Subject: Fit-up machine for large shells

We supply yards that build tanks, towers and penstocks from rolled shells. Their fitters still align girth seams with wedges and jacks, which is slow and dangerous. We want a shell assembly machine with turning rolls that brings the edges flush for tack welding. We expect to sell four stations a year.

Shells are 1.8 to 10 m across, with walls of 12 to 60 mm. Courses are 2.5 or 3 m long and weigh up to 45 t; most are near 7 m, 30 mm and 16 t. The machine must press with at least 450 kN on each side of the seam, leave the edges flush within 1 mm, and carry 8,000 kg where it supports a shell's edge. It must also close a gap that is uneven around the seam. Between tacks the shell turns at 1 m/min or more. The joined string beyond its last course lies on the yard's own rolls.

The yards have a floor channel 1,700 mm wide and 406 mm deep. The machine must clear a 3 m course within a minute, so that the crane can bring the next. A second crane lifts 25 t, and should set the travelling part in one piece. Supply is 400 V three-phase, 20 kW. The halls are full of grinding dust.

One operator runs it with the seam in view. Crushing gaps follow EN ISO 13854, and loads must stay up when power fails.

Manufacturing cost should stay below €450,000 a station, without foundations. Our works is a heavy fabricator: it cuts, forms, welds, stress-relieves, machines and paints, and has regular suppliers for castings, forgings, gears, plastics, hydraulics and electrics.

## Design

**What the seam asks for**

The heaviest job is pressing both edges at once. A 140 mm cylinder gives 385 kN at 250 bar, too little; 160 mm gives 25 MPa × 20,106 mm² = 503 kN. Two make 1,005 kN, and that force has to pass around the end of a 3 m course.

An expanding ring inside the shell would press all round, but diameters from 1.8 to 10 m would need a family of rings. I press at one place and turn the shell. A C-shaped frame reaches over the new course, with one jaw inside and one beneath. The seam lies 3.65 m in front of the throat, so the root moment is 1,005 × 3.65 = 3,670 kN m.

**A rigid jaw, opened at the nose**

A hinged jaw would open widely. With its cylinder 1.5 m behind the pivot, it would need 2,450 kN, a bore of about 350 mm, and a pivot to match. I keep the jaws rigid and put a 220 mm cylinder with 250 mm of stroke in the nose. It pushes with 950 kN, and behind its check valve holds 1,197 kN at the 315 bar port relief, more than both presses give. Opened, it leaves about 240 mm between head and lower dies.

The slide carries one fixed backstop and one on a short cylinder with 80 mm of stroke. The second sets one edge against the other, which a single anvil cannot do.

**The frame as two boxes**

The lower jaw is 750 mm deep, with 50.8 mm flanges and 31.75 mm webs. At the throat it sees 3,670 kN m / 25.1 million mm³ = 146 MPa; the upper jaw's root, 965 mm deep, sees about 132 MPa. S355 of this thickness yields at about 335 MPa. Every tack loads the welds again, so their fatigue life has still to be worked out. One solid plate of the lower jaw's depth and strength would be 267 mm thick and weigh 1.57 t/m against 0.83. The 25 t crane decides for boxes, which also hold the pipes.

The main plates are plasma- or flame-cut and bevelled. Each box is built outward from its tension flange, so that the highly loaded seams can be welded from both sides, and then stress-relieved. At four a year, with this cost aim, casting patterns would not pay.

The head bolts on with twelve M24. Its shear goes into a welded key: 1,005 kN / 23,000 mm² of weld throat = 44 MPa.

**Letting the frame find the shell**

Three bought 110 mm jacks set height, pitch and roll. While the dies close, the front jack is held between 75 and 90 bar, around the 81 that carry its 77 kN. The nose then yields to about 0.9 MPa × 9,503 mm² × 3,180 / 4,580 = 6 kN at a die, instead of lifting the shell. Two drag links take thrust along the track, and a stay near the dies holds the frame sideways. The jacks' cradles hang into the channel, which makes room for the lower jaw under the shell.

**Closing the gap**

A 100 mm cylinder in the throat pushes the new course with up to 196 kN. Spacer rods of 200 mm suit it to both lengths. The edge may lie off the cylinder's axis, so a sled between the jaws takes the moment. Under the shell, a 125 mm cylinder raises a roller with 196 kN at 160 bar, and tilts the course to even out the gap.

**Travel and clamping**

Four 250 mm wheels run on rails 1,300 mm apart. The 3 kW drive gives 23 kN at 130 mm/s before losses; 17 t at 2 % rolling drag needs about 3.3. For pressing, four 80 mm jacks come down on the rails and draw claws up under the rail heads. With 126 kN down and about 100 up at each, a friction of 0.15 holds roughly 135 kN along the track.

**Rolls that fit every shell**

Each course lies on two pairs of rollers, 1,520 to 4,520 mm apart. A 45 t course puts about 115 kN vertically on a roller. At the widest setting, the outer rail then takes about 127 kN on two wheels: 64 kN each plus the carriage's weight, against a rating of 100. The line of force falls outside that rail, so hooks under the inner bed's flange stop tipping.

Only the two fitting carriages have powered lead screws. They need about 65 kN across the line, of which 55 is the shell's spreading force, against 100. The other six carriages are set in rows of tapped holes. This saves six screw drives, at the price of slower changes of diameter.

The far pair drives. With the weight on the end pairs, it carries half; at a friction of 0.15 that grips 7.5 % of the weight, against about 2 % rolling drag. Rims are ready-bored hollow bar, welded to webs and hub and then ground true.

**Made and bought**

The presses and the adjustable backstop's cylinder are made in-house: round collars of 250 mm let them stand 260 mm apart. The barrel, turned from hollow bar, sees 144 MPa at its bore at 315 bar (31.5 × 16,400 / 3,600). Dies are hardened 42CrMo4. Wipers and lip seals keep out dust. Other cylinders, gearmotors, wheel blocks, valves and enclosures are catalogue items. Decks, guard rail and tank are S235, laser-cut or sawn.

The pump delivers about 21 l/min at 250 bar, or 8.8 kW of oil power, so its motor is 11 kW.

**Lines, assembly and service**

Supply and signals come through a drag chain in the channel. Pipes run inside the jaws, with hoses at moving joints. Track and beds go in first. The chassis receives its wheels, jacks and frame, then head, sled, platform, power unit and cabinet, and is lowered on the track over the waiting claws. The roll carriages follow, run on from the far end of their beds. A hatch and hand holes reach valves, pins and ports. Shims behind the slide's bronze liners take up wear.

**Check against the brief**

- Press force: met, 503 kN a side against 450.
- Edges within 1 mm: to be tested.
- 8,000 kg on a lower die: met once the dies are closed and the front jack is locked. It then carries 113 + 77 = 190 kN, and lifts 238.
- Diameters and course lengths: met by roller settings and spacer rods. The 60 mm wall passes the 240 mm opening.
- 45 t courses: met for upright wheel loads while each lies on its own four rollers; the spreading force, about 28 kN on each outer wheel's flange, must be checked against the blocks' side rating. Missed when two are joined. The end pairs then carry both for turning, which puts about 140 kN on an outer wheel of the driving stand, against 100. Both end pairs need wheel blocks for at least 160 kN, which leaves a seventh for guessed weights. At the same pressure on the rail that takes wheels of 320 mm (200 × 160 / 100), and their longer blocks need room at the carriages' ends, which has still to be worked out. The lead screws must carry about 130 (2 × 65), and the end ribs behind them have to be worked out for that thrust too. Until then, joined courses may weigh 30 t each: with 13 kN of the 140 for the carriage, (100 − 13) / 127 × 45 = 31. That is close for guessed weights, so stands and courses must be weighed first.
- Uneven gap: met. Above about 30 t the lift can no longer tilt the course (196 × 1,890 / 1,190 = 311 kN), but the fitting rollers can, with 65 kN of their lead screws' 100. Moved 50 mm inward, they raise its rear end by 50 × 55 / 115 = 24 mm; with 2,280 mm between its two pairs, that changes the gap of a 10 m shell by 24 × 10,000 / 2,280 = 105 mm from top to bottom.
- Turning: met for the two courses, 1.24 m/min against 1. If the yard's rolls aren't driven, the string on them may weigh at most 7.5 / 2 − 1 = 2.75 times as much as the two. Beyond that they must drive in step; we have to ask the yards whether they can.
- Clearing a course: not shown yet. The 3.45 m run takes 27 s, but only brings the jaws level with the course's edge. Opening the backstop fully takes 18 more (25,700 mm² × 250 mm at 21 l/min). Presses, rail clamps and some clearance must fit into the last 15, which is to be timed.
- Channel: met for the track, 1,503 mm wide and 406 deep. The bearers of the roll beds need the floor beside it opened to the same depth.
- One 25 t lift: to be tested by weighing; the estimate is 17 t.
- Supply: met while pressing. The motors' shaft ratings add up to 19.4 kW, about 22 at the supply, but the drives are locked out while the dies press. With the dies open, a loaded pump and all drives could still run together; the controller must prevent that.
- Dust: to be tested.
- One operator with a view: met from about 2.5 m. In smaller shells the desk comes off and a pendant replaces it; the view from there is to be tested.
- Crushing gaps: missed at the dies, which close from 240 mm to the wall's thickness; elsewhere to be tested. A sensor under the desk stops the jacks at 120 mm. The dies close only under two-hand control, which keeps the operator's own hands out: the desk has two shrouded buttons with 298 mm between their openings, and the pendant, 370 mm wide, two with 268. ISO 13851 asks for 260, too far for one hand. Others can still reach the lower pair, which the operator can't see. An interlocked fence must keep them out; its line round the rolls, and its gates for tackers, string and crane, have still to be worked out with the yard.
- Power failure: met by check valves, drive brakes and self-locking screws.
- Cost: not costed; this must be done against the €450,000 before release. Welded plate, catalogue drives and hand-set stands serve it.

The deck lies 544 mm above the floor, and its guard rail is 1,100 mm high, as EN ISO 14122-3 asks; 1,000 would be 100 short. A rail at the rear alone would leave the other edges open, so it also runs along the left edge, up to the tank, and across the front end of the passage between tank and cabinet. Toe plates stand on the rear and left edges. The way up is on the right, behind the cabinet, and a self-closing gate shuts it. The rise of 544 mm there needs a step.

The model that follows doesn't have the fence, the step, the larger wheel blocks, or the stronger lead screws and end ribs yet. They must all be in it before we release it. Can your yards open the floor beside the channel for the bearers?

design.py (build123d, millimetres) builds the pieces and their assembly, and ends with product, the parts list, where each made piece names the folder of its shop programs. Its other words: bodies: what moves as one, the first standing still; joins: how the copies of a body hold; joints: a tree, each at 0 in the pose drawn; stops: copies that meet at the end of a range; loops: pins that close a linkage; couples: gears, screws, belts and cables; cables: drawn only; order: each copy with the way it comes from, and how far; show: about six seconds of the product at work; stands: false if it is held, hung or bolted down; mounted: what a wall, door or bench holds; yearly: how many are made in a year; spec: the ratings, loads, sizes and flows of such a product; drives: what moves each axis; tools: tool points with their payload. Part 1 of 7:

FILE: design.py
"""Shell assembly machine: a hydraulic C-frame on a rail chassis, between two rows of turning rolls.

x runs across the rails, y along them toward the shell, z up from the floor of the channel.
"""

import math
from collections import defaultdict
from functools import cache

from build123d import *


# ---------------------------------------------------------------- stock and standards
INCH = 25.4
T3, T5, T6, T10, T13, T19, T25, T32, T38, T51, T76, T102 = 3.04, 4.76, 6.35, 9.53, 12.7, 19.05, 25.4, 31.75, 38.1, 50.8, 76.2, 101.6
PITCH = {4: 0.7, 5: 0.8, 6: 1, 8: 1.25, 10: 1.5, 12: 1.75, 16: 2, 18: 1.5, 20: 2.5, 24: 3}
CLEAR = {4: 4.5, 5: 5.5, 6: 6.6, 8: 9, 10: 11, 12: 13.5, 16: 17.5, 20: 22, 24: 25}
HEAD = {4: (7, 3), 5: (8.5, 4), 6: (10, 5), 8: (13, 6), 10: (16, 8), 12: (18, 10), 16: (24, 14), 20: (30, 17), 24: (36, 19)}  # ISO 4762: head, key
PRESS_FIT, SLIP_FIT = 0.06, 0.04  # on the diameter: interference of bushes and outer rings; play of what slides on and is then clamped
GRIND = 0.4  # what comes off a ground face of plate or bar
BUTT_BEVEL, TEE_BEVEL, ROOT_FACE = 30, 45, 3  # ISO 9692-1: double V and K; the root is gouged from the second side
WORK_BAR, HOLD_BAR, LIFT_BARS = 250, 315, (160, 200)  # the pump's relief valve; the port reliefs; both for the tilt lift
LEAD_IN = (0.3, 4)  # taper at the ends of a ground shaft: depth, length
PORT, PORT_DEPTH = 18, 14  # ISO 9974-1 oil port M18 x 1.5: the soft seal of the stud bears on a machined, unpainted face
UP, DOWN, RIGHT, LEFT, FORE, AFT = (0, 0, 1), (0, 0, -1), (1, 0, 0), (-1, 0, 0), (0, 1, 0), (0, -1, 0)
SIDES = (-1, 1)
BASE = (Align.CENTER, Align.CENTER, Align.MIN)
BLUE, PALE, GREY, DARK = "#5a9ae0 paint", "#e2e4e2 paint", "#c4c4cb paint", "#26282c paint"

# ---------------------------------------------------------------- track and roll beds
TRACK_X, TRACK_Y, TRACK_L = 650, -4330, 6000  # two lengths a side
TRACK_BOX = (8 * INCH, 16 * INCH, 0.5 * INCH)  # width, height, wall
RAIL, RAIL_HEAD_H, RAIL_WEB_W = (2.5 * INCH, 2 * INCH), INCH, INCH
FLOOR = TRACK_BOX[1]  # the shop floor
RAIL_TOP = FLOOR + RAIL[1]
TRAVEL = (-5850, 150)
STOP = (180, 230)
DUCT_D, DUCT_YS, DUCT_Z = 25, (3060, 3120, 3180, 3240, 3300), 60  # ways through the track beams for the rolls' cables
TROUGH, TROUGH_Y, TROUGH_L = (14 * INCH, 3 * INCH, 0.25 * INCH), -4700, 3650
TIE, TIE_YS = (4 * INCH, 1.5 * INCH), (-700, 3600, 7200)
CAM = (200, 110)
FLOOR_PLATE, FLOOR_X, FLOOR_Y, FLOOR_PLATES = (2450, 1480), 2075, 3350, 5
BEARER_BOX, BEARER_XS = (8 * INCH, FLOOR, 0.3125 * INCH), (1020, 2900)  # cast into the shop floor
BEARER_L = FLOOR_PLATE[1] * FLOOR_PLATES / 2
BED_Z, BED_Y, BED_L = FLOOR + T38, 3800, 3450
BED_FLANGE, BED_WEB, BED_RAIL = (13 * INCH, 0.75 * INCH), (0.5 * INCH, 9.5 * INCH), (2 * INCH, 2 * INCH)
BED_TOP = BED_Z + 2 * BED_FLANGE[1] + BED_WEB[1]
BED_RAIL_TOP = BED_TOP + BED_RAIL[1]
BED_RIB_W, BED_RIB_PITCH = 145, 1600
BED_STOP, BED_STOP_H, BED_CAM = (4 * INCH, 2 * INCH, 0.375 * INCH), 530, (200, 95)
SWITCH_REACH, SWITCH_GAP, SWITCH_LEAD = 110, 5, 50  # a limit switch: screws to face, face to cam, and how far before the buffer it trips

# ---------------------------------------------------------------- shell and turning rolls
SHELL_D, SHELL_WALL, SHELL_Y, SEAM_Y, SHELL_END = 7240, 30, 4950, 7950, 10450
SHELL_BEVEL, SHELL_SEAMS = 10, ((30, 3), (90, 3), (68, 3), (6, 5))  # each ring: the angle of a long seam, and how many it has
RIM_TUBE = (18 * INCH, 1.25 * INCH)  # hollow bar, as supplied turned and bored
ROLL_X, ROLL_Z, ROLL_D, ROLL_BORE, ROLL_W = 1760, 1600, RIM_TUBE[0] - 2 * GRIND, RIM_TUBE[0] - 2 * RIM_TUBE[1] + 2 * GRIND, 250
SHELL_Z = ROLL_Z + math.sqrt(((SHELL_D + ROLL_D) / 2) ** 2 - ROLL_X**2)
ROLL_YS = {"fitting": 5360, "idler": 7640, "seam": 8720, "driving": 10080}  # each shell lies on two pairs of its own
TRAVELLING = ("fitting", "idler")  # coupled, they feed the new shell up to the seam
ROLL_GAUGE = 1480
HUB_D, ROLL_WEB_AT = 190, 45
ROLL_BEARING = (80, 140, 40)  # sealed spherical roller bearing BS2-2216
ROLL_CHEEK_GAP, ROLL_AXLE_PROUD = 270, 14
ROLL_CHEEK_Y = (ROLL_CHEEK_GAP + T32) / 2
ROLL_AXLE_L = ROLL_CHEEK_GAP + 2 * T32 + ROLL_AXLE_PROUD
KEEPER, KEEPER_BOLTS, KEEPER_BITE, KEEPER_NOTCH = (190, 40), (-75, -35, 35, 75), 8, 10
KEEPER_DROP = (ROLL_BEARING[0] + KEEPER[1]) / 2 - KEEPER_BITE
ROLL_SHAFT_D, ROLL_SHAFT_SPAN, ROLL_OUTPUT_L = 95, (-490, 245), 250
ROLL_KEY, ROLL_GEAR_AT = (25, 14, 220), -360  # DIN 6885 A
ROLL_LOCK, ROLL_LOCK_SEAT = (ROLL_SHAFT_D, 135, 56, 10), 70  # locking assembly: bore, outside, length, screws; depth of its seat
KEYSEAT_DEPTH, KEYWAY_R = 9, ROLL_SHAFT_D / 2 + 5.4
ROLL_FLANGE_BEARING = (ROLL_SHAFT_D, 220, 170)  # bore, flange, bolt square
ROLL_MOTOR_OFFSET = 400
CARRIAGE, CARRIAGE_Z, CARRIAGE_TOP, CARRIAGE_WEB_Y = (2140, 800), 870, 1285, 300
CARRIAGE_WEB_H = CARRIAGE_TOP - T38 - CARRIAGE_Z - T19
CARRIAGE_END_X, CARRIAGE_RIB_X, CARRIAGE_FACE, RIB_COVER = CARRIAGE[0] / 2 - 40, 330, CARRIAGE_WEB_Y + T19 / 2, (230, 170)
DRAW_BAR, DRAW_X, DRAW_BOLT_YS, DRAW_END, DRAW_ROW = (4 * INCH, 0.75 * INCH), -200, (150, 250), 50, 8
DRAW_BAR_L = ROLL_YS["idler"] - ROLL_YS["fitting"] - 2 * (DRAW_BOLT_YS[0] - DRAW_END)
HOOK_Y, HOOK_ROOT, HOOK_SHANK, HOOK_TOE, HOOK_PLAY = 270, 140, 53, (40, 42), (12, 2)  # toe: bite, depth; play: beside and under the flange
STAND_FOOT = (4 * INCH, 2 * INCH)
BRACKET_BASE, BRACKET_X = (760, 520), 150
BRACKET_Z = CARRIAGE_TOP + T25
BRACKET_BOLTS = [(x, y) for x in (-300, 0, 300) for y in (-205, 205)]
# The rollers stand 1520 to 4520 apart, for shells of 1500 to 12000: by hole rows on the stands, by the lead screw on the fitting carriages.
SETTING, SETTING_OVERRUN, HOLE_PITCH, HOLE_ROW = (-1000, 500), 20, 100, 20
SETTING_Z, SETTING_LEAD, NUT_LUG_T, SCREW_END_D = 1135, 8, T51, 40
WAY_BAR = (9.5 * INCH - 2 * GRIND, T38 - 2 * GRIND)
LINER_T, WEAR = T13, 3  # every liner and pad; how far the heads of its screws lie under its face
SLIDE_Z, SLIDE_LINER_AT = CARRIAGE_TOP - T38 + WAY_BAR[1] + LINER_T, (40, 210)  # underside of the sliding base; its liners
NUT_LUG, NUT_BOLTS = (180, 85), [(x, y) for x in (-37, 37) for y in (-37, 37)]  # lug: width, depth under the screw
SPINDLE_BOLTS = [(x, y) for x in (-90, 90) for y in (-30, 30)]
GIB_X, GIB_L = -sum(SETTING) / 2, 2 * (CARRIAGE_END_X - SETTING_OVERRUN) - T19 + SETTING[0] - SETTING[1]
GIB, GIB_LIP, GIB_PLAY, GIB_BOLT_AT, GIB_BOLTS = (3 * INCH, 2.75 * INCH, GIB_L), 18, 0.8, 20, (-200, 0, 200)
GIB_Y = CARRIAGE[1] / 2 - WAY_BAR[0] - GIB_PLAY + GIB_LIP - GIB[0] / 2
BLOCK, BLOCK_WHEEL_D = (190, 300, 340), 200  # crane wheel block
FLANGE_PLAY, BLOCK_PLAYS = 3, (2, 12)  # rail to flange: the machine's wheels; a carriage's on the outer rail, which guides it, and on the inner
BLOCK_Z = BED_RAIL_TOP + BLOCK_WHEEL_D / 2
BLOCK_Y = CARRIAGE_FACE + T13 + BLOCK[1] / 2
BLOCK_BOLTS = [(x, z) for x in (-120, 120) for z in (70, 230)]
BLOCK_CASE_BOLTS = [(y, z) for y in (-115, 115) for z in (15, 180)]
BUFFER, BLOCK_BUFFER_Z = (100, 80), 40
CARRIAGE_REACH = BLOCK_Y + BLOCK[1] / 2
CARRIAGE_RANGE = (BED_Y - ROLL_YS["fitting"] + CARRIAGE_REACH + BUFFER[1],
                  ROLL_YS["seam"] - ROLL_YS["idler"] - CARRIAGE_FACE - CARRIAGE_REACH - BUFFER[1])
BED_CAM_X, BED_CAM_Z = (ROLL_GAUGE - BED_FLANGE[0] - T19) / 2, BED_TOP - BED_FLANGE[1]
CARRIAGE_SWITCH_Z = BED_CAM_Z + BED_CAM[1] + SWITCH_GAP + SWITCH_REACH
STOP_BOX, STOP_BOX_AT = (100, 80, 70), (975, 1120)  # on the far web of each carriage
APRON = (11 * INCH, 4 * INCH, 0.375 * INCH)
HEX_SHAFT, HEX_SHAFT_SPAN, CARRIAGE_OUTPUT_L = 1.5 * INCH, (-830, 1245), 190
SET_SCREW_IN, SET_SCREW_L = 12, 20  # in the ends of the hollow shafts
ROLL_SET_Z, CARRIAGE_SET_Z = ROLL_OUTPUT_L / 2 - SET_SCREW_IN, CARRIAGE_OUTPUT_L / 2 - SET_SCREW_IN
STRUT_AT = (CARRIAGE[0] / 2 + 50, -940, CARRIAGE_TOP - T38)  # its top
STRUT, STRUT_T, STRUT_KNEE, STRUT_FOOT = 80, T19, (-140, -500), (-150, -770)
STRUT_ARM_L = -STRUT_AT[1] - CARRIAGE_WEB_Y - (STRUT_T + T19) / 2
CARRIAGE_MOTOR_X, CARRIAGE_WORM_Z, APRON_Z, APRON_ARM_L = CARRIAGE[0] / 2 + 75, 165, 1105, 250

# ---------------------------------------------------------------- platform
DECK, PLATFORM = 950, (2400, 2640)
EDGE_BOX, JOIST_BOX = (3 * INCH, 10 * INCH, 0.25 * INCH), (4 * INCH, 4 * INCH, 0.5 * INCH)
EDGE_Z = DECK - T6 - EDGE_BOX[1] / 2
JOIST_YS, JOIST_Z = (500, 1320, 2000, PLATFORM[1] - T6 - JOIST_BOX[0] / 2), DECK - T6 - JOIST_BOX[1]
PAD, PAD_PITCH = (300, 100), 240
POST_BOX, KNEE_BOX, POST_X = (2 * INCH, 2 * INCH, 0.125 * INCH), (1.5 * INCH, 1.5 * INCH, 0.125 * INCH), 1150
GUARD_TOP, KNEE_Z, POST_Z, POST_BOLT_ZS = DECK + 1100, DECK + 525, DECK - 95, (DECK - 70, DECK - 35)  # ISO 14122-3: no gap over 500
GUARD_SPAN, SIDE_GUARD_Y, PASSAGE_RAIL = 880, 500, (165, 2290)  # the short rails: between posts; middle of the left one; of that across the passage
POST_FOOT, TOE_PLATE, GATE = 120, (980, 100), (650, 495, 1100, 40)  # gate: length, underside and top over the deck, bar
GATE_BOLT_ZS = (600, 1000)  # over the deck, between the gate's bars
POST_PAD, NUT_PAD = (70, 75), 40
SHELF, POST_SLEEVE = (95, 75), (0.75 * INCH, 0.156 * INCH)  # sleeve: diameter, wall
KERB, KERB_X = (8 * INCH, 3 * INCH, 0.25 * INCH), 390
PIPE_DROP, CABLE_DROP, KERB_DROP, TANK_DROP = (-480, 2250), (955, 1560), (430, 2390), (-385, 1560)  # openings in the deck
DROPS = {"Wide grommet": ((260, 240), [CABLE_DROP]), "Long grommet": ((130, 220), [PIPE_DROP]), "Short grommet": ((90, 160), [KERB_DROP, TANK_DROP])}
GROMMET_WALL, GROMMET_LIP = 4, (8, 3)
DECK_STUDS, FRAME_STUD = [(955, 1150), (200, 2480)], (200, 1300)  # earth studs

# ---------------------------------------------------------------- chassis
CHASSIS_TOP = JOIST_Z - T13
SILL_BOX, ARM_BOX = (6 * INCH, 12 * INCH, 0.5 * INCH), (6 * INCH, 6 * INCH, 0.5 * INCH)
SILL_IN = TRACK_X - SILL_BOX[0] / 2
WHEEL_D, WHEEL_W, WHEEL_FLANGE = 250, 100, (276, 22)
WHEEL_Z, AXLE_YS, AXLE_D = RAIL_TOP + WHEEL_D / 2, (2350, 6680), 60
WHEEL_BEARING = (AXLE_D, 175, 130)  # bore, flange, bolt square
BEARING_H, BEARING_STOP = 66, (120, 30)
WHEEL_LOCK, WHEEL_LOCK_SEAT = (AXLE_D, 90, 50, 8), 68  # locking assembly: bore, outside, length, screws; depth of its seat
WHEEL_IN = TRACK_X - RAIL[0] / 2 - FLANGE_PLAY - WHEEL_FLANGE[1]
BOGIE_L, BOGIE_LAP, BOGIE_Z, ARM_Y = 1300, 200, 490, 300
BOGIE_OUT = SILL_BOX[0] / 2 + T25
WHEEL_SPACER_L = WHEEL_IN - (TRACK_X - BOGIE_OUT - 2)
SILL_SPAN = (AXLE_YS[0] + BOGIE_L / 2 - BOGIE_LAP, AXLE_YS[1] - BOGIE_L / 2 + BOGIE_LAP)
ARM_SPAN = (ARM_Y, AXLE_YS[0] - BOGIE_L / 2 + BOGIE_LAP)
BUFFER_PLATE_W, BUFFER_PLATE_H, SWEEPER_GAP = 180, 200, 10
CLAW, CLAW_AT, CLAW_Z = (3.5 * INCH, 2.25 * INCH, 200), 395, FLOOR + 3  # a pair beside each rail jack
CLAW_MOUTH, CLAW_LIFT, CLAW_PLAY = 38, 3, 4  # the notch for the rail's head; gaps under and beside the head
CLAW_TOE, CLAW_NOTCH = RAIL_TOP - RAIL_HEAD_H - CLAW_LIFT - CLAW_Z, CLAW[1] + CLAW_PLAY + (RAIL[0] - SILL_BOX[0]) / 2
CLAW_BOLTS = [(y, z) for y in (-22, 22) for z in (525, 580)]
BUFFER_Z = RAIL_TOP + SWEEPER_GAP + BUFFER_PLATE_H / 2
TRANSOM_Y, TRAVEL_MOTOR_X, TRAVEL_MOTOR_W = 1800, -330, 220
TORQUE_BOLTS = [(-170, 60), (-170, 130)]
RAIL_JACK, RAIL_JACK_AT, RAIL_JACK_GAP = (80, 130, 56, 50), 320, 35  # bore, barrel, rod, stroke
RAIL_JACK_BOLTS = [(x, y) for x in (-36, 36) for y in (-36, 36)]
CRADLE_Z, CRADLE_H, CRADLE_HALF, CRADLE_LEG, CRADLE_GAP = 110, 180, 530, 380, 210
CRADLE_DIP = (150, 45)  # its top falls away under the edges of the keel: from where, how far
SWITCH_YS, SWITCH_Z = (1790, 2900), 600
CHAIN_PITCH, CHAIN_LINK, CHAIN_LINKS, CHAIN_BEND, CHAIN_Y = 175, (300, 70), 23, 45, -900
CHAIN_Z = TROUGH[2] + CHAIN_LINK[1] / 2 + 5
CHAIN_ANGLES = [180 - CHAIN_BEND * min(max(k - 1, 0), 180 // CHAIN_BEND) for k in range(CHAIN_LINKS)]
CHAIN_POINTS = [(CHAIN_Y + sum(CHAIN_PITCH * math.cos(math.radians(a)) for a in CHAIN_ANGLES[:k]),
                 CHAIN_Z + sum(CHAIN_PITCH * math.sin(math.radians(a)) for a in CHAIN_ANGLES[:k])) for k in range(CHAIN_LINKS)]
CHAIN_BOLT_AT = 55
HANGER_REACH = TRANSOM_Y - CHAIN_POINTS[-1][0] - CHAIN_BOLT_AT

# ---------------------------------------------------------------- C-frame
FRAME_HALF, FLANGE_W = 300, 640
BACK_Y, THROAT_Y, NOSE_Y, CHIN_Y = 2700, 4300, 7250, 8400
LOWER_Z, LOWER_TOP = 410, 1160
FLANGE_SPLICE, WEB_SPLICE = 5550, 5430  # staggered; the cutting table takes plates of 3 m
LOWER_WEB_H = LOWER_TOP - LOWER_Z - 2 * T51
LOWER_RIB_YS, HEAVY_RIB_YS = (3500, 5100, 6200, 7100, 7560, CHIN_Y - 40), (BACK_Y + T51 / 2, THROAT_Y - T51 / 2)
PIPE_WAY = (-145, 740)  # x and z of the pipes in the lower jaw
UPPER_Z, ROOT_TOP, NOSE_TOP = 1795, 2760, 2350
UPPER_SLOPE = math.atan2(ROOT_TOP - NOSE_TOP, NOSE_Y - THROAT_Y)
UPPER_RIB_YS = (5000, 5700, 6850)
HOUSING_TOP, LEDGE_Z, HOOD_RIB_Z, CREST_STAY_L, HOUSING_CHAMFER = 2950, 2380, 2470, 900, 20
HOOD_IN, HOOD_OUT = (FRAME_HALF + (side * T38 - T25) / 2 for side in SIDES)  # the hood stands centred on the housing's side
CREST_DOUBLER, JAW_PAD_YS, JAW_PAD_Z = (580, 560), (5170, 6170, 7170), 1865
HOUSING_SPAN = (BACK_Y + T25, THROAT_Y - T51)
HOOD_EYE, HOUSING_EYE, JAW_EYE, NOSE_EYE = (2950, 2645, 180), (3760, 2275, 110), (6420, 2160, 170), (6980, 2540, 70)  # y, z, diameter
ROOT_EYE = (4440, 2510, 160)
HOSE_EYE = (2860, 1260, 130)
HATCH, HATCH_AT = (480, 450), (3075, 1480)
HATCH_BOLTS = [(x * (HATCH[0] / 2 + 25), z * (HATCH[1] / 2 + 25)) for x in (-1, 0, 1) for z in SIDES]
NAME_PLATE, NAME_AT = (760, 180), (3650, 2600)
NAME_BOLTS = [(x * (NAME_PLATE[0] / 2 - 20), z * (NAME_PLATE[1] / 2 - 20)) for x in SIDES for z in SIDES]
CONDUIT, CONDUIT_SPAN, CONDUIT_CLIP_ZS = (1.75 * INCH, 0.125 * INCH), (2000, 2860), (2200, 2650, 2770)
CLIP, CLIP_BOLTS = (86, 30, 32), [(-33, 0), (33, 0)]  # half of a pipe clamp DIN 3015
CONDUIT_AT = (HOOD_OUT + CLIP[2], 2770)
NOSE_PLATE_TOP, NOSE_RIB_L, HEAD_WINDOW = 2730, 650, (200, 160, 0, 330, 50)  # the way for pipes: size, place, radius
SHEAR_KEY, SHEAR_KEY_AT, SHEAR_KEY_BEVEL, NOTCH_RADIUS = (270, 240), 680, 25, 10  # between the head's cheeks
WAY_D = 220  # openings for pipes and cables in the diaphragms

# ---------------------------------------------------------------- jacks and guide links
PIN_D, PIN_H, PIN_PLAY = 40, 85, 0.06  # height of the pin over the fork's foot
FORK, FORK_GAP, FORK_TOP, FORK_FLOOR, FORK_ROOT, FORK_MOUTH = (4 * INCH, 3.5 * INCH), 41, 48, 58, 10, 2
PIN_GRIP = FORK[1] + 0.8
CIRCLIP = (37.5, 1.75, 48)  # DIN 471: groove, thickness, outside
BALL = (60, 40, 68, 22)  # spherical plain bearing GEH 40: ball, its width, ring, its width
EYE_R, CYLINDER_CAP, CYLINDER_PISTON = 50, 45, 50
JACK, JACK_RANGE = (110, 130, 70, 300), (-100, 200)  # bore, barrel, rod, stroke
JACK_X = (FRAME_HALF + SILL_IN) / 2
JACK_SPOTS = {"left": (-JACK_X, 3500), "right": (JACK_X, 3500), "front": (0, AXLE_YS[1])}
JACK_FOOT_Z, JACK_HEAD_Z = CRADLE_Z + T38 + PIN_H, LOWER_TOP - T51 - PIN_H
JACK_LOOP_Z, JACK_RISER_X = 830, -75  # the leads of a jack: their loop over its valve block; their way up the front barrel
OUTRIGGER, GUSSET = (210, 300), 190
DRAG_Y, DRAG_L, DRAG_Z, LINK_BAR, EYE_TAIL, EYE_TAIL_W = 4200, 1450, 930, (3.5 * INCH, 2 * INCH), 120, 76
STAY_Y, STAY_Z, STAY_XS = 6910, JACK_FOOT_Z, (-215, 430)  # near the dies, so that a side load reaches the drag links only 1.3-fold
STAY_EAR, STAY_EAR_TIP, STAY_POST = (300, 170), 140, (190, 130)  # post: width at the keel and at the fork

# ---------------------------------------------------------------- presses and backstops
DIE_PITCH, BORE_D, ROD_D, BARREL_D = 260, 160, 110, 200
PRESS_STROKE, ADJUST_STROKE, PISTON_H = 150, 80, 45
COLLAR, COLLAR_PCD = (250, 35), 226
PLUG_THREAD, PLUG_THREAD_L, PLUG_RELIEF, PLUG_L, PLUG_D = (170, 3), 26, 6, 54, 196
SEAL_LEAD = (2.5, 7)  # 20 degree lead-in of bores and rods for their seals: depth, length
GLAND_H, CAP_H, ROD_PROUD = 30, 20, 9
O_RING, O_GROOVE, BACK_UP_T = (150, 5), (151.6, 8), 1.5
PISTON_SEAL, GUIDE_RING, ROD_SEAL, WIPER = (139, 8.1), (157, 9.7), (125, 12), (120, 6.3)  # groove: diameter, width; the first to ISO 7425-1
WIPER_LAND = (116, 3)  # the housing of a standard wiper 110 x 120 is open to this diameter for its lip: diameter, width
SEAL_AT, GUIDE_RING_AT = 21, 12.5  # the seal over the piston's underside; the guide rings to each side of it
GLAND_WAY_R, GLAND_FLAT, SPANNER_HOLE = 70, PLUG_D / 2 - 2, (10.5, 10)
GLAND_WAYS = ((8.5, GLAND_FLAT - GLAND_WAY_R + 5), (7, PLUG_L + GLAND_H / 2 + 6))  # from the rim and from the face: diameter, depth
SPIGOT, DIE, DIE_PCD, DIE_SINK = (44, 8), (150, 40), 84, 18
GUIDE_D, GUIDE_PIN_D, GUIDE_L, GUIDE_AT = 24.5, 15 / 16 * INCH, 270, 145
SEAT, PRESS_RIB = (650, 282), (190, 300)  # rib: depth at its ends and in its middle
PRESS_RIB_ATS = [k * ((DIE_PITCH + BARREL_D + T25) / 2 + 4) for k in (-1, 0, 1)]
SEAT_JACKING = [(x, y) for x in (-200, 200) for y in (-124, 124)]
RAM, BACKSTOP_Z, BACKSTOP_RANGE = (660, 286), 1515, (-100, 150)
RAM_SIDE, RAM_END, RAM_SCREW_ATS = (12.5 * INCH - 2 * GRIND, T38 - 2 * GRIND), (11 * INCH, T25 - 2 * GRIND), (-105, -35, 35, 105)
RAM_INSIDE, RAM_SIDE_AT = RAM[0] - 2 * RAM_END[1], (RAM[1] - RAM_SIDE[1]) / 2
SEAT_BOLTS = [(x, y * RAM_SIDE_AT) for x in (-260, 0, 260) for y in SIDES]
POST_H = ROD_PROUD + ADJUST_STROKE / 2 + GLAND_H + COLLAR[1]
RAM_Z = BACKSTOP_Z + DIE[1] + T38 + POST_H + T51
LINER_W, LINER_PLAY, SHIM_T, GREASE_GROOVE = 3.5 * INCH, 0.15, T3, (120, 8, WEAR + 0.5)
LONG_LINER = (640, (-270, -90, 90, 270))  # length, screws
CROWN_T, HEAD_WALL_T, HEAD_BACK_T = T76 - 2 * GRIND, T51, T51
RAM_TOP = RAM_Z + RAM_SIDE[0] + CROWN_T
LINER_SIDE_AT, LINER_END_AT, LINER_SINK, LINER_TOP = 250, 60, 17.92 + 2 * WEAR, RAM_TOP - BACKSTOP_RANGE[0]
HEAD_Z, HEAD_FOOT, HEAD_ROOF, HEAD_BACK = 1865, 1605, 2315, (580, NOSE_PLATE_TOP - 45 - UPPER_Z)
HEAD_ARCH = (195, 170)  # half its width at the foot and at the top
ROOF_T, ROOF_SUNK = T51, 20  # the cheeks stand above the roof for its upper fillets
HEAD_IN = tuple(size / 2 + LINER_PLAY + LINER_T + SHIM_T for size in RAM)
HEAD_Y = NOSE_Y + T76 + HEAD_BACK_T
HEAD_BOLT, HEAD_BOLTS = (24, 90), [(x, z) for x in (-235, 235) for z in (70, 140, 210, 380, 550, 680)]
BACKSTOP, BACKSTOP_FLANGE, BACKSTOP_BLOCK = (220, 260, 125, 250), (372, 280, 45), (120, 70, 60)  # bore, barrel, rod, stroke
BACKSTOP_BOLTS = [(a * x, b * y) for a in SIDES for b in SIDES for x, y in ((160, 60), (125, 112))]
BACKSTOP_L, BACKSTOP_TIP = 2 * CYLINDER_CAP + CYLINDER_PISTON + BACKSTOP[3], HEAD_ROOF - BACKSTOP_FLANGE[2] - RAM_TOP
BACKSTOP_SENSOR = [(0, BACKSTOP_BLOCK[1] / 2 - depth, -BACKSTOP_L - BACKSTOP_BLOCK[2] / 2) for depth in (0, PORT_DEPTH)]  # its port in the valve block
RAM_WAY_AT = -235
PUSHER, PUSHER_Z, SPACER, ROD_EYE_L = (100, 125, 70, 400), 1420, (80, 200), 85
FLANGE, FLANGE_BOLTS, ROD_END = (190, 30), [(x, y) for x in (-70, 70) for y in (-70, 70)], 25  # ISO 6020 square flange
PUSHER_SENSOR = [(0, -40, FLANGE[1] - 2 * CYLINDER_CAP - CYLINDER_PISTON - PUSHER[3] + depth) for depth in (0, PORT_DEPTH)]  # its port in the cap
PUSH_PIN_Y = THROAT_Y + FLANGE[1] + ROD_END + SPACER[1] + ROD_EYE_L
PUSH_FACE_Y = PUSH_PIN_Y + PIN_H + T51
SLED, SLED_PLAY, SLED_LIP, SLED_LIP_BOLTS = (300, 410), 2, (INCH, 2 * INCH), (-150, 0, 150)
SLED_Y, SLED_ZS, SLED_LIP_X = PUSH_FACE_Y - SLED[1] / 2, (LOWER_TOP + LINER_T + T38, UPPER_Z - SLED_PLAY - LINER_T - T25), (FLANGE_W + SLED_LIP[0]) / 2 + SLED_PLAY
SLED_PAD, SLED_PAD_AT, SLED_PAD_BOLTS, SPARE_SPACER_AT = (280, 90), 160, (-90, 90), (240, -120)
LIFT, LIFT_Y, LIFT_STOP_TUBE, LIFT_TIP, LIFT_SPIGOT = (125, 150, 100, 200), 5750, 200, FLANGE[1] + 18, (25, 12)
LIFT_BOLTS, LIFT_GUIDE_AT = [(x, y) for x in (-26, 26) for y in (-26, 26)], 190
LIFT_ROLLER_D, LIFT_ROLLER_W, LIFT_AXLE_D, LIFT_AXLE_PLAY, LIFT_AXLE_H = 130, 220, 60, 0.2, 85
LIFT_BUSH, LIFT_BUSH_FLANGE, LIFT_LUG = (70, 60), (90, 4), (150, 55)  # bush and its flange: diameter, length; lug: foot, head radius
LIFT_GAP = LIFT_ROLLER_W + 2 * LIFT_BUSH_FLANGE[1] + 2
ROCKER_END_AT, LIFT_AXLE_L, LIFT_GREASE_AT, LIFT_DIMPLE = (LIFT_GAP + T25) / 2, 294, 62, (10.5, 4)
ROCKER_SIDE, ROCKER_GAP, ROCKER_TOP, ROCKER_TILT = (304, 100), 160, 55, 7  # the whole stroke tilts the shell by 5.5 degrees
ROCKER_FOOT = (LIFT_AXLE_H - (ROCKER_END_AT + T25 / 2) * math.sin(math.radians(ROCKER_TILT))) / math.cos(math.radians(ROCKER_TILT))
ROCKER_BUSH, ROCKER_BUSH_FLANGE, LIFT_LUG_AT = (50, 30), (62, 6), ROCKER_GAP / 2 + FORK[1] - T51 / 2

# ---------------------------------------------------------------- power unit
TANK, TANK_X, TANK_Y, TANK_Z, LID_TOP = (680, 1600), -760, 1800, 1210, 1640
GASKET_T, GASKET_GAP, RIM_W = 3, 2.5, 45
TANK_EAR, TANK_SLOT, TANK_SLOT_Z = 40, (20, 50), 1470
RIM_Z = LID_TOP - T13 - GASKET_GAP - T10
DRAIN_AT, SUCTION_D = (-1020, 1300), 44
LID_BOLTS = [(x * (TANK[0] / 2 - 22), y) for x in SIDES for y in (-778, -389, 0, 389, 778)]
TANK_FOOT, TANK_FOOT_PITCH = (5 * INCH, 0.5 * INCH, 640), 500
TANK_FOOT_Y, TANK_BOLT_IN = TANK[1] / 2 - T5 - TANK_FOOT[0] / 2, 40
TANK_BOLTS = [(TANK_X + x * TANK_FOOT_PITCH / 2, TANK_Y + y * (TANK_FOOT_Y - TANK_BOLT_IN)) for x in SIDES for y in SIDES]
MOTOR_RAIL, MOTOR_RAIL_Y, MOTOR_H, BELL_L = (2.5 * INCH, 1.25 * INCH, 300), 213, 160, 190
PUMP_X, PUMP_Y, PUMP_Z = -640, 1750, LID_TOP + MOTOR_RAIL[1] + MOTOR_H
MOTOR_FEET = [(x, y) for x in (-127, 127) for y in (108, 318)]  # IEC 160 M: 254 x 210
PUMP_GEARS = ((110, 150), (265, 290))
MOTOR_PCD, PUMP_PCD = 300, 146  # IEC B5 flange; SAE B two-bolt flange
COOLER, COOLER_AT, COOLER_FEET = (490, 110), (-880, 2535, 1935), [(x, -85) for x in (-120, 150)]
FILTER_AT, BREATHER_AT, LEVEL_AT, SUCTION_AT, RELIEF_AT = (-545, 1110), (-1000, 1130), (-870, 1090), (-640, 1290), (-1000, 1620)
MANIFOLD, STATIONS, STATION_PITCH = (4 * INCH - 2 * GRIND, 3.5 * INCH - 2 * GRIND, 370), 6, 52
STATION_ATS = [(k - (STATIONS - 1) / 2) * STATION_PITCH for k in range(STATIONS)]
VALVE_BOLTS = [(-20.25, -15.5), (20.25, -16.25), (20.25, 16.25), (-20.25, 15.5)]  # ISO 4401-03
VALVE_PORTS = {"P": (1.25, 10.4), "T": (1.25, -10.4), "A": (-7.55, 0), "B": (9.95, 0)}  # ISO 4401-03
WORK_DEPTHS, GALLERY, GALLERY_X, RETURN_AT = {"A": 16, "B": 52}, (16.5, 70), 14, 104  # gallery: diameter, depth
MANIFOLD_BOLTS = [(x, z) for x in (-38, 38) for z in (-170, 170)]
MANIFOLD_ATS = {"tank": (-1010, 2000, LID_TOP), "frame": (60, HATCH_AT[0] + 15, LOWER_TOP)}
FITTING_L, VALVE_H, SANDWICH_H, REDUCER_REACH = 45, 80, 40, 110
VALVE_SCREWS, VALVE_GRIP = ("Screw M5x90", "Valve bolt", "Long valve bolt"), 10  # by the number of sandwich plates; thread in the manifold
# The sandwich plates under each valve, from the manifold up.
RELIEVED, REDUCED, FLOATING = ("Relief plate",), ("Relief plate", "Reducing plate"), ("Float plate", "Reducing plate")
STACKS = {"tank": (RELIEVED, RELIEVED, FLOATING, (), (), ()),  # rear jacks, front jack, the rail jacks of each side, unloading
          "frame": (REDUCED,) * STATIONS}  # pusher, two presses, tilt lift, backstop, adjuster
HOSE_BLOCK, HOSE_BLOCK_T, HOSE_BLOCK_ATS = 60, T32 - 2 * GRIND, {"P": (2200, 1530), "T": (1340, 1480)}
HOSE_BLOCK_X, HEAD_BLOCK_AT = TANK_X - (TANK[0] + HOSE_BLOCK) / 2, (-HEAD_IN[1] - T38 - HOSE_BLOCK / 2, 7900, 2020)
FILTER_BOLTS, RELIEF_BOLTS = [(-55, -55), (55, 55)], [(-32, -28), (32, 28)]

# ---------------------------------------------------------------- cabinet and desk
CABINET, PLINTH_H, CABINET_AT = (480, 1600, 2000), 200, (955, 1470)
DOOR, DOOR_Z = (756, 1740, 20), DECK + PLINTH_H + 900
DOOR_YS = (CABINET_AT[1] - 393, CABINET_AT[1] + 393)
HINGE_ZS, HINGE_BOLT, ISOLATOR_AT, LAMP_AT, LOCK_ATS = (-745, 0, 745), 13, (-190, 0), (-170, -540), [(330, -745), (330, 745)]
CABINET_STOP = (-160, 1150)  # x and z of the stop button in the far end wall
PENDANT, PENDANT_AT, PENDANT_SOCKET = (370, 320, 64), (0, 700), (130, 500)  # in the same wall: x and z of its foot and of its socket
PENDANT_STOP, HOLDER_CUP, HOLDER_WALL, HOLDER_BOLTS = 285, 70, 4, [(0, 110), (0, 190)]
PENDANT_HANDS = (-150, 150)  # ISO 13851: at least 260 between the openings of their collars, which are 32 wide
CABINET_BOLTS = [(x, y) for x in (-140, 140) for y in (-730, 730)]
DECK_BOLTS = TANK_BOLTS + [(CABINET_AT[0] + x, CABINET_AT[1] + y) for x, y in CABINET_BOLTS] + DECK_STUDS
PANEL, PANEL_T, PANEL_X = (700, 1640), T5, CABINET_AT[0] + 200
PANEL_BOLTS = [(y, z) for y in (-325, 325) for z in (-790, 790)]
PANEL_HOLE = 10  # ISO 273 coarse, for the M8 screws in the enclosure's bosses, which are tightened to 12 N m
DIN_RAIL_L, DIN_BOLT, DIN_RAIL_ZS = 600, 285, (0, -300, -600)
MODULES = {  # in which bays, (y, z) on the mounting plate, width, height, depth, terminals in a row
    "Isolator": ((0,), ISOLATOR_AT, 70, 100, 90, 3), "Breakers": ((0,), (60, 0), 324, 90, 75, 18),
    "Pump starter": ((0,), (-190, -300), 55, 170, 130, 3), "Fan starter": ((0,), (-128, -300), 45, 130, 100, 3),
    "Drive contactors": ((0,), (-40, -300), 110, 110, 120, 6), "Setting contactors": ((0,), (150, -300), 180, 85, 100, 12),
    "Power supply": ((1,), (-200, 0), 90, 125, 125, 6), "Safety relay": ((1,), (-80, 0), 45, 100, 120, 6),
    "Branch fuses": ((1,), (-10, 0), 72, 100, 100, 8), "Motor breakers": ((1,), (150, 0), 225, 100, 95, 15),
    "PLC": ((1,), (-180, -300), 130, 100, 80, 16), "Valve driver": ((1,), (0, -300), 180, 100, 80, 32),
    "Input module": ((1,), (180, -300), 160, 100, 80, 32),
    "Mains terminals": ((0,), (-240, -600), 60, 80, 60, 5), "Terminal strip": ((0,), (30, -600), 460, 70, 55, 56),
    "Control terminals": ((1,), (0, -600), 468, 110, 75, 90)}
TIERS = {"Control terminals": (-9, 0, 9)}  # the rows of a three-tier block
EYE_SPOTS = [(x * (CABINET[0] / 2 - 40), y * (CABINET[1] / 2 - 35)) for x in SIDES for y in SIDES]
PANEL_STUDS = [tuple((PANEL_X - CABINET_AT[0] + PANEL_T / 2 + depth, y - CABINET_AT[1] + a, DOOR_Z - DECK + b) for depth in (0, 20)) for y in DOOR_YS
               for a, b in PANEL_BOLTS]
CABINET_THREADS = [*[(8, span) for span in PANEL_STUDS], *[(12, ((x, y, CABINET[2]), (x, y, CABINET[2] - 25))) for x, y in EYE_SPOTS],
                   *[(6, tuple((PENDANT_AT[0], CABINET[1] / 2 - depth, PENDANT_AT[1] + z) for depth in (0, 5))) for _, z in HOLDER_BOLTS],
                   *[(6, tuple((depth - CABINET[0] / 2, y - CABINET_AT[1] - DOOR[0] / 2 - 1 - HINGE_BOLT, DOOR_Z - DECK + z)
                               for depth in (0, DOOR[2]))) for y in DOOR_YS for z in HINGE_ZS]]
INVERTER, INVERTER_ATS = (140, 260, 190), [(-210, 500), (0, 500), (210, 500)]
INVERTERS = [(0, 0), (0, 1), (0, 2), (1, 0), (1, 1)]  # bay and place: travel, two rolls, two carriages
ARM_TUBE, ARM_AT, ARM_REACH, ARM_ELBOW = (6 * INCH, 6 * INCH, 0.1875 * INCH), (7500, 2620), 1030, 75
ELBOW_ANGLES, ARM_COLLAR, ARM_COLLAR_H = (30, 60), (7 * INCH, 7 * INCH, 0.375 * INCH), 40  # the round elbow is welded from two lengths
ELBOW_L, ELBOW_MITRE = ARM_ELBOW / sum(math.cos(math.radians(a)) for a in ELBOW_ANGLES), ELBOW_ANGLES[0] / 2
ARM_FLANGE, ARM_BOLTS = 220, [(x, y) for x in (-92, 92) for y in (-92, 92)]
DESK, DESK_TOP, DESK_TURN = (470, 250, 475), 2275, -32
ARM_PIVOT, ARM_SWING, ARM_SOCKET, ARM_SCREW_ATS = 400, 70, 90, (120, 170)  # the arm's swivel; its tube and screws, from the pivot
ARM_BEAM_L = ARM_REACH - ARM_ELBOW - ARM_PIVOT - ARM_SOCKET
DESK_SENSOR = (-190, 60)  # in its floor
DESK_PLUG, DESK_PLUG_AT = (96, 44, 52), (-110, 2380)  # inside the head
DESK_BOLTS = [(x, z) for x in (-210, 210) for z in (-212, 212)]
DESK_THREADS = [*[(12, ((x, y, 0), (x, y, -16))) for x, y in ARM_BOLTS],
                *[(6, tuple((x, DESK[1] / 2 - depth, z - DESK[2] / 2) for depth in (0, 12))) for x, z in DESK_BOLTS]]
ARM_ROOT, BUTTON_D, BUTTON_HOLE = HEAD_IN[1] + T38 + T13, 22, 22.3  # IEC 60947-5-1
DESK_STOP, DESK_STICKS, DESK_BUTTONS = (150, 140), [(-110, -130), (110, -130)], [(x, 20) for x in range(-150, 151, 60)]
DESK_HANDS = [(-165, -60), (165, -60)]  # the dies close only while both are held
CAN, CAN_AT = (190, 130, 270), (-1080, 880)
SUPPLY_BOX, SUPPLY_LID, SUPPLY_Y, BOX_BEARER_L = (300, 800, 250), 25, -3800, 360  # behind the reach of the cradles
SUPPLY_X = (TRACK_BOX[0] + BOX_BEARER_L) / 2 - TRACK_X
SUPPLY_BOLT_X, SUPPLY_BOLT_Y = SUPPLY_BOX[0] / 2 + 14, 300
SMALL_GLAND, LARGE_GLAND = (30, 30), (50, 40)  # M25 and M40: across flats, length
SMALL_GLANDS, LARGE_GLANDS = [(25 * (k - 4.5), 45 + 50 * (k % 2)) for k in range(10)], [(x, 175) for x in (80, 0, -80)]
NOSE_BOX, NOSE_BOX_AT = (240, 150, 90), (7830, 2230)


# ================================================================ features that many pieces share
def holes(d, points):
    with Locations(*points):
        Hole(d / 2)


def opening(width, height, x=0, y=0, radius=20):
    """A round-cornered window through a plate."""
    with BuildSketch() as sketch:
        with Locations((x, y)):
            RectangleRounded(width, height, radius)
    extrude(sketch.sketch, amount=T76, both=True, mode=Mode.SUBTRACT)


def outline(thickness, *corners):
    """A plate of that outline, about the XY plane; a corner's third number is its radius."""
    with BuildSketch() as sketch:
        Polygon(*[c[:2] for c in corners], align=None)
        for x, y, radius in [c for c in corners if len(c) == 3]:
            fillet(sketch.vertices().sort_by_distance((x, y, 0))[0], radius)
    extrude(sketch.sketch, amount=thickness / 2, both=True)


def cheek(thickness, radius, *corners):
    """A plate that runs from its corners, counter-clockwise, up to a round head about the origin."""
    def tangent(point, turn):
        angle = math.atan2(point[1], point[0]) + turn * math.acos(radius / math.hypot(*point))
        return radius * math.cos(angle), radius * math.sin(angle)

    with BuildSketch() as sketch:
        with BuildLine():
            Polyline(tangent(corners[0], -1), *corners, tangent(corners[-1], 1))
            ThreePointArc(tangent(corners[-1], 1), (0, radius), tangent(corners[0], -1))
        make_face()
    extrude(sketch.sketch, amount=thickness / 2, both=True)


def weld_bevels(thickness, angle, *edges, root=0):
    """Prepares edges of a plate for a weld through its thickness. The metal lies left of each (start, end); root is the z of the root face."""
    for start, end in edges:
        way = Vector(end) - Vector(start)
        for side in SIDES:
            land, face = root + side * ROOT_FACE / 2, side * thickness / 2
            if abs(face - land) > ROOT_FACE:
                with BuildSketch(Plane(Vector(start), x_dir=(-way.Y, way.X, 0), z_dir=way)) as sketch:
                    Polygon((0, land), (abs(face - land) * math.tan(math.radians(angle)), face), (0, face), align=None)
                extrude(sketch.sketch, amount=way.length, dir=way.normalized(), mode=Mode.SUBTRACT)


def sunk_holes(places):
    """For countersunk screws M8; each place has its Z out of the metal."""
    with Locations(*places):
        CounterSinkHole(CLEAR[8] / 2, LINER_SINK / 2, counter_sink_angle=90)


def turned(*corners, mode=Mode.ADD):
    """Corners (radius, z), revolved about Z."""
    with BuildSketch(Plane.XZ) as sketch:
        Polygon(*corners, align=None)
    return revolve(sketch.sketch, Axis.Z, mode=mode)


def rod(d, start, end, mode=Mode.ADD):
    """A cylinder between two points."""
    way = Vector(end) - Vector(start)
    with Locations(Plane(start, z_dir=way)):
        Cylinder(d / 2, way.length, align=BASE, mode=mode)


def block(x, y, z, radius=0, mode=Mode.ADD):
    """A box between pairs of coordinates, with all edges rounded if a radius is given."""
    solid = Solid.make_box(x[1] - x[0], y[1] - y[0], z[1] - z[0], Plane((x[0], y[0], z[0])))
    add(solid.fillet(radius, solid.edges()) if radius else solid, mode=mode)


def tap_drill(d):
    return round(d - PITCH[d], 1) if d < 14 else round(2 * (d - PITCH[d])) / 2


def drilled(d, depth, places):
    """Blind holes that end in the drill's point; each place has its Z out of the metal."""
    with BuildPart() as tool:
        turned((0, 3), (d / 2, 3), (d / 2, -depth), (0, -depth - 0.3 * d))
    with Locations(*places):
        add(tool.part, mode=Mode.SUBTRACT)


def tapped(d, depth, places):
    """Blind threads, drilled three pitches deeper."""
    drilled(tap_drill(d), depth + 3 * PITCH[d], places)
    with Locations(*places):
        Cylinder(d / 2, depth, align=(Align.CENTER, Align.CENTER, Align.MAX), mode=Mode.SUBTRACT)


def circle_of(pcd, count, start=45):
    return [(pcd / 2 * math.cos(math.radians(start + 360 * k / count)), pcd / 2 * math.sin(math.radians(start + 360 * k / count)))
            for k in range(count)]


def square_of(pitch):
    return [(x * pitch / 2, y * pitch / 2) for x in SIDES for y in SIDES]


def at(x, y, z, way=UP, along=None):
    """The place with its Z toward way, and its X along x (along y, if way is x)."""
    return Plane((x, y, z), x_dir=along or (FORE if abs(way[0]) == 1 else RIGHT), z_dir=way).location


def plate(length, width, thickness, bores=()):
    """A rectangular plate or a length of flat bar, with (diameter, points) for its holes."""
    with BuildPart() as part:
        Box(length, width, thickness)
        for d, points in bores:
            holes(d, points)
    return part.part


def box_tube(section, length, start=0, end=0):
    """A hollow section along Z. start and end mitre it across X, about the middle of each end."""
    width, height, wall = section
    with BuildSketch() as sketch:
        RectangleRounded(width, height, 2 * wall)
        RectangleRounded(width - 2 * wall, height - 2 * wall, wall, mode=Mode.SUBTRACT)
    extrude(sketch.sketch, amount=length / 2 + width * bool(start or end), both=True)
    for z, mitre, keep in ((-length / 2, start, Keep.TOP), (length / 2, end, Keep.BOTTOM)) * bool(start or end):
        split(bisect_by=Plane((0, 0, z), z_dir=(-math.tan(math.radians(mitre)), 0, 1)), keep=keep)


def tube_length(section, length, start=0, end=0):
    with BuildPart() as part:
        box_tube(section, length, start, end)
    return part.part

def channel(section, length):
    """A channel along Z, with its back on the XZ plane."""
    width, height, wall = section
    block((-width / 2, width / 2), (0, height), (-length / 2, length / 2))
    block((wall - width / 2, width / 2 - wall), (wall, height), (-length / 2, length / 2), mode=Mode.SUBTRACT)


def ring(bore, outer, width):
    with BuildPart() as part:
        Cylinder(outer / 2, width)
        Hole(bore / 2)
    return part.part


def shaft_outline(d, low, high, lead=LEAD_IN[0]):
    """Corners (radius, z) of a ground shaft, with a lead-in at each end."""
    return [(d / 2 - lead, low), (d / 2, low + LEAD_IN[1]), (d / 2, high - LEAD_IN[1]), (d / 2 - lead, high)]


def shaft(d, low, high, lead=LEAD_IN[0]):
    turned((0, low), *shaft_outline(d, low, high, lead), (0, high))


def finned_motor(d, start, end, fins=16):
    """An induction motor from its flange to the end of its fan cowl."""
    length = (Vector(end) - Vector(start)).length
    with BuildPart() as motor:
        turned((0, 0), (0.5 * d, 0), (0.5 * d, 0.06 * length), (0.43 * d, 0.06 * length), (0.43 * d, 0.66 * length), (0.5 * d, 0.66 * length),
               (0.5 * d, 0.93 * length), (0.42 * d, length), (0.3 * d, length), (0.3 * d, 0.98 * length), (0, 0.98 * length))
        with Locations((0, 0, 0.1 * length)), PolarLocations(0.45 * d, fins):
            Box(0.08 * d, 0.025 * d, 0.52 * length, align=BASE)
    with Locations(Plane(start, z_dir=Vector(end) - Vector(start))):
        add(motor.part)


@cache
def make_screw(d, length):
    """Socket cap screw ISO 4762."""
    head, key = HEAD[d]
    with BuildPart() as part:
        turned((0, -length), (d / 2 - 0.6, -length), (d / 2, 0.6 - length), (d / 2, 0), (head / 2, 0), (head / 2, 0.9 * d), (head / 2 - 0.1 * d, d),
               (0, d))
        with BuildSketch(Plane.XY.offset(d)):
            RegularPolygon(key / 2, 6, major_radius=False)
        extrude(amount=-0.55 * d, mode=Mode.SUBTRACT)
    return part.part


def make_set_screw():
    """ISO 4026 M10."""
    with BuildPart() as part:
        turned((0, -SET_SCREW_L), (4.4, -SET_SCREW_L), (5, 0.6 - SET_SCREW_L), (5, 0), (0, 0))
        hexagon(5, -7.8, 0, Mode.SUBTRACT)
    return part.part


def make_sunk_screw(length):
    """Countersunk screw ISO 10642 M8."""
    with BuildPart() as part:
        turned((0, -length), (3.2, -length), (4, 0.8 - length), (4, -4.96), (8.96, 0), (0, 0))
        with BuildSketch():
            RegularPolygon(2.5, 6, major_radius=False)
        extrude(amount=-3.5, mode=Mode.SUBTRACT)
    return part.part


def make_grease_nipple():
    """DIN 71412 A, M8."""
    with BuildPart() as part:
        turned((1, -5.5), (4, -5.5), (4, 0), (4, 3), (2.4, 6), (3.25, 8), (2, 11), (1, 11))
        with BuildSketch():
            RegularPolygon(4.5, 6, major_radius=False)
        extrude(amount=3)
    return part.part


def locking_assembly(bore, outer, length, screw):
    """It slides between shaft and hub; its ten screws then draw the slit cones together."""
    with BuildPart() as part:
        Cylinder((outer - SLIP_FIT) / 2, length, align=BASE)
        Hole((bore + SLIP_FIT) / 2)
        block((0, outer), (-1, 1), (0, length), mode=Mode.SUBTRACT)
        with Locations((0, 0, length)), PolarLocations((bore + outer) / 4, 10, 18):
            Cylinder(HEAD[screw][0] / 2, screw, align=BASE)
    return part.part


# ================================================================ track and roll beds
def make_track_beam():
    with BuildPart() as part:
        box_tube(TRACK_BOX, TRACK_L)
        holes(DUCT_D, [at(0, DUCT_Z - FLOOR / 2, TRACK_Y + 1.5 * TRACK_L - y, RIGHT) for y in DUCT_YS])
    return part.part


def make_track_rail():
    """The head of a crane rail, which is welded from two bars."""
    return plate(RAIL[0], RAIL_HEAD_H, TRACK_L)


def make_rail_web():
    return plate(RAIL_WEB_W, RAIL[1] - RAIL_HEAD_H, TRACK_L)


def make_track_tie():
    """Keeps the gauge."""
    return plate(*TIE, 2 * TRACK_X - TRACK_BOX[0])


def make_box_bearer():
    """Keeps the supply box off the channel's floor."""
    with BuildPart() as part:
        Box(*TIE, BOX_BEARER_L)
        holes(8, [at(0, 0, side * SUPPLY_BOLT_X, FORE) for side in SIDES])
    return part.part


def make_track_stop():
    half, slot = STOP[0] / 2 - 15, RAIL[0] / 2 + 0.5
    with BuildPart() as part:
        outline(T51, (-half, 0), (-slot, 0), (-slot, RAIL[1]), (slot, RAIL[1]), (slot, 0), (half, 0), (half, STOP[1], 30), (-half, STOP[1], 30))
    return part.part


def make_switch_cam():
    """It passes 5 under a limit switch of 15 range, before the buffer meets its stop."""
    with BuildPart() as part:
        outline(T38, (-CAM[0] / 2, -CAM[1]), (CAM[0] / 2, -CAM[1]), (CAM[0] / 2, CAM[1], 20), (-CAM[0] / 2, CAM[1], 20))
    return part.part


def make_chain_trough():
    with BuildPart() as part:
        channel(TROUGH, TROUGH_L)
    return part.part


def make_floor_bearer():
    return tube_length(BEARER_BOX, BEARER_L)


def make_floor_plate():
    return plate(*FLOOR_PLATE, T38)


def make_bed_flange():
    return plate(*BED_FLANGE, BED_L)


def make_bed_web():
    return plate(*BED_WEB, BED_L)


def make_bed_rail():
    return plate(*BED_RAIL, BED_L)


def make_bed_rib():
    height, snipe = BED_WEB[1] / 2, 20
    with BuildPart() as part:
        outline(T13, (snipe, -height), (BED_RIB_W - 25, -height), (BED_RIB_W, height), (snipe, height), (0, height - snipe), (0, snipe - height))
    return part.part


def make_bed_stop():
    with BuildPart() as part:
        channel(BED_STOP, BED_STOP_H)
    return part.part


def make_bed_cam():
    """Trips a limit switch of the coupled carriages, which also gives their encoder a home."""
    return plate(*BED_CAM, T19)


# ================================================================ roll carriages; their X points away from the track
def make_carriage_floor():
    """Its threads take the draw bar."""
    with BuildPart() as part:
        Box(CARRIAGE[0], 2 * CARRIAGE_FACE, T19)
        opening(700, 380, GIB_X, radius=60)
        holes(16, [(DRAW_X, side * y) for side in SIDES for y in DRAW_BOLT_YS])
    return part.part


def make_draw_bar():
    """Couples the idler carriage to the fitting carriage; its row of holes suits shells of 2.4 to 3.15 m."""
    end = DRAW_BAR_L / 2 - DRAW_END
    with BuildPart() as part:
        Box(*DRAW_BAR, DRAW_BAR_L)
        holes(CLEAR[16], [at(0, 0, side * (end - k * HOLE_PITCH), FORE) for side, count in zip(SIDES, (len(DRAW_BOLT_YS), DRAW_ROW))
                          for k in range(count)])
    return part.part


def make_carriage_hook():
    """Reaches under the inner bed's top flange, whose edge is x = 0. Against 26 kN m of tipping the two of a carriage take 6 kN each."""
    flank, toe = -HOOK_PLAY[0], BED_TOP - BED_FLANGE[1] - HOOK_PLAY[1] - CARRIAGE_Z
    back, (tip, depth) = flank - HOOK_SHANK, HOOK_TOE
    with BuildPart() as part:
        outline(T32, (back, 0), (back, toe - depth, 15), (tip, toe - depth, 15), (tip, toe), (flank, toe, 6), (flank, toe + 50), (back + HOOK_ROOT, 0))
    return part.part


def make_stand_foot():
    """The stand beside the seam is never moved along the line, and has feet for wheels."""
    return plate(*STAND_FOOT, CARRIAGE_Z - BED_RAIL_TOP)


def make_carriage_web():
    """Takes two wheel blocks, a limit switch and a stop box."""
    foot = CARRIAGE_Z + T19
    with BuildPart() as part:
        Box(CARRIAGE[0], CARRIAGE_WEB_H, T19, align=(Align.CENTER, Align.MIN, Align.CENTER))
        holes(16, [(side * ROLL_GAUGE / 2 + x, BLOCK_Z + z - foot) for side in SIDES for x, z in BLOCK_BOLTS])
        holes(5, [(BED_CAM_X + side * 15, CARRIAGE_SWITCH_Z - foot) for side in SIDES])
        holes(6, [(STOP_BOX_AT[0], STOP_BOX_AT[1] + z - foot) for z, _ in box_bolts(STOP_BOX)])
    return part.part


def make_carriage_rib():
    """Closes the frame; the lead screw passes through it, and its gearbox stands on the outer one."""
    height = SETTING_Z - CARRIAGE_Z - T19
    with BuildPart() as part:
        Box(2 * CARRIAGE_WEB_Y - T19, CARRIAGE_WEB_H, T19, align=(Align.CENTER, Align.MIN, Align.CENTER))
        holes(135, [(0, height)])
        holes(16, [(x, height + z) for x, z in SPINDLE_BOLTS])
    return part.part


def make_rib_cover():
    """Closes the outer rib of a carriage that has no lead screw."""
    with BuildPart() as part:
        with BuildSketch():
            RectangleRounded(*RIB_COVER, 15)
        extrude(amount=T6 / 2, both=True)
        holes(CLEAR[16], SPINDLE_BOLTS)
    return part.part


def make_slide_top():
    """One of the two ways of the sliding bracket, ground on its faces and edges."""
    return plate(*WAY_BAR, CARRIAGE[0])


def make_stand_top():
    """Two rows of tapped holes take the bracket at any diameter of shell; at the two innermost settings four of its six screws hold it."""
    with BuildPart() as part:
        Box(*CARRIAGE, T38)
        with GridLocations(HOLE_PITCH, 2 * BRACKET_BOLTS[1][1], HOLE_ROW, 2):
            Hole(10)
    return part.part


def make_apron():
    with BuildPart() as part:
        channel(APRON, ROLL_GAUGE - BLOCK[0] - 100)
    return part.part


def make_apron_arm():
    return plate(APRON_ARM_L, APRON[0] - 40, T13)


def make_strut_arm():
    return tube_length(KNEE_BOX, STRUT_ARM_L)


def make_cable_strut():
    """Leads the carriage's trailing cables up from the floor; they are tied to its holes."""
    half, (knee_x, knee_z), (foot_x, foot_z) = STRUT / 2, STRUT_KNEE, STRUT_FOOT
    with BuildPart() as part:
        outline(STRUT_T, (-STRUT - half, 0), (-STRUT - half, -60), (-half - 17, -60), (knee_x - half, knee_z, 100), (foot_x - half, foot_z, 15),
                (foot_x + half, foot_z, 15), (knee_x + half, knee_z, 100), (half, 0, 15))
        holes(12.5, [(knee_x * k / 6, knee_z * k / 6) for k in range(1, 7)] + [(foot_x, foot_z + 50)])
    return part.part


def make_rail_clamp():
    """Straddles the rail; its screw pinches the rail's side."""
    depth, slot = CARRIAGE_Z - BED_TOP - 6, BED_RAIL[0] / 2
    with BuildPart() as part:
        outline(T51, (-70, 0), (-70, -depth), (-slot, -depth), (-slot, -85, 8), (slot + 5, -85, 8), (slot + 5, -depth), (70, -depth), (70, 0))
        rod(16, (slot, BED_TOP + 28 - CARRIAGE_Z, 0), (70, BED_TOP + 28 - CARRIAGE_Z, 0), Mode.SUBTRACT)
    return part.part


def make_motor_bracket():
    """Takes the torque of the carriage's gearmotor."""
    return plate(150, 240, T13, [(CLEAR[12], [(x, -30) for x in (-45, 45)])])


def make_slide_base():
    x, y = SLIDE_LINER_AT
    return plate(*BRACKET_BASE, T25, [(8, [(x + step, side * y) for side in SIDES for step in (0, *LONG_LINER[1])]),
                                      (16, [(GIB_X - BRACKET_X + step, side * (GIB_Y - GIB_BOLT_AT)) for side in SIDES for step in GIB_BOLTS])])


def make_stand_base():
    return plate(*BRACKET_BASE, T25, [(CLEAR[20], BRACKET_BOLTS)])


def make_gib():
    """Hangs under the sliding bracket, guides it between the ways and hooks under one of them."""
    width, height, length = GIB
    with BuildPart() as part:
        Box(width, height, length)
        block((-width / 2, GIB_LIP - width / 2), (-height / 2, LINER_T + WAY_BAR[1] + GIB_PLAY - height / 2), (-length / 2, length / 2), mode=Mode.SUBTRACT)
        holes(CLEAR[16], [at(GIB_BOLT_AT, 0, z, FORE) for z in GIB_BOLTS])
    return part.part


def make_nut_lug():
    half, low, top = NUT_LUG[0] / 2, -NUT_LUG[1], SLIDE_Z - SETTING_Z
    with BuildPart() as part:
        outline(NUT_LUG_T, (-half, low, 30), (half, low, 30), (half, top), (-half, top))
        Hole(38)
        holes(10, NUT_BOLTS)
    return part.part
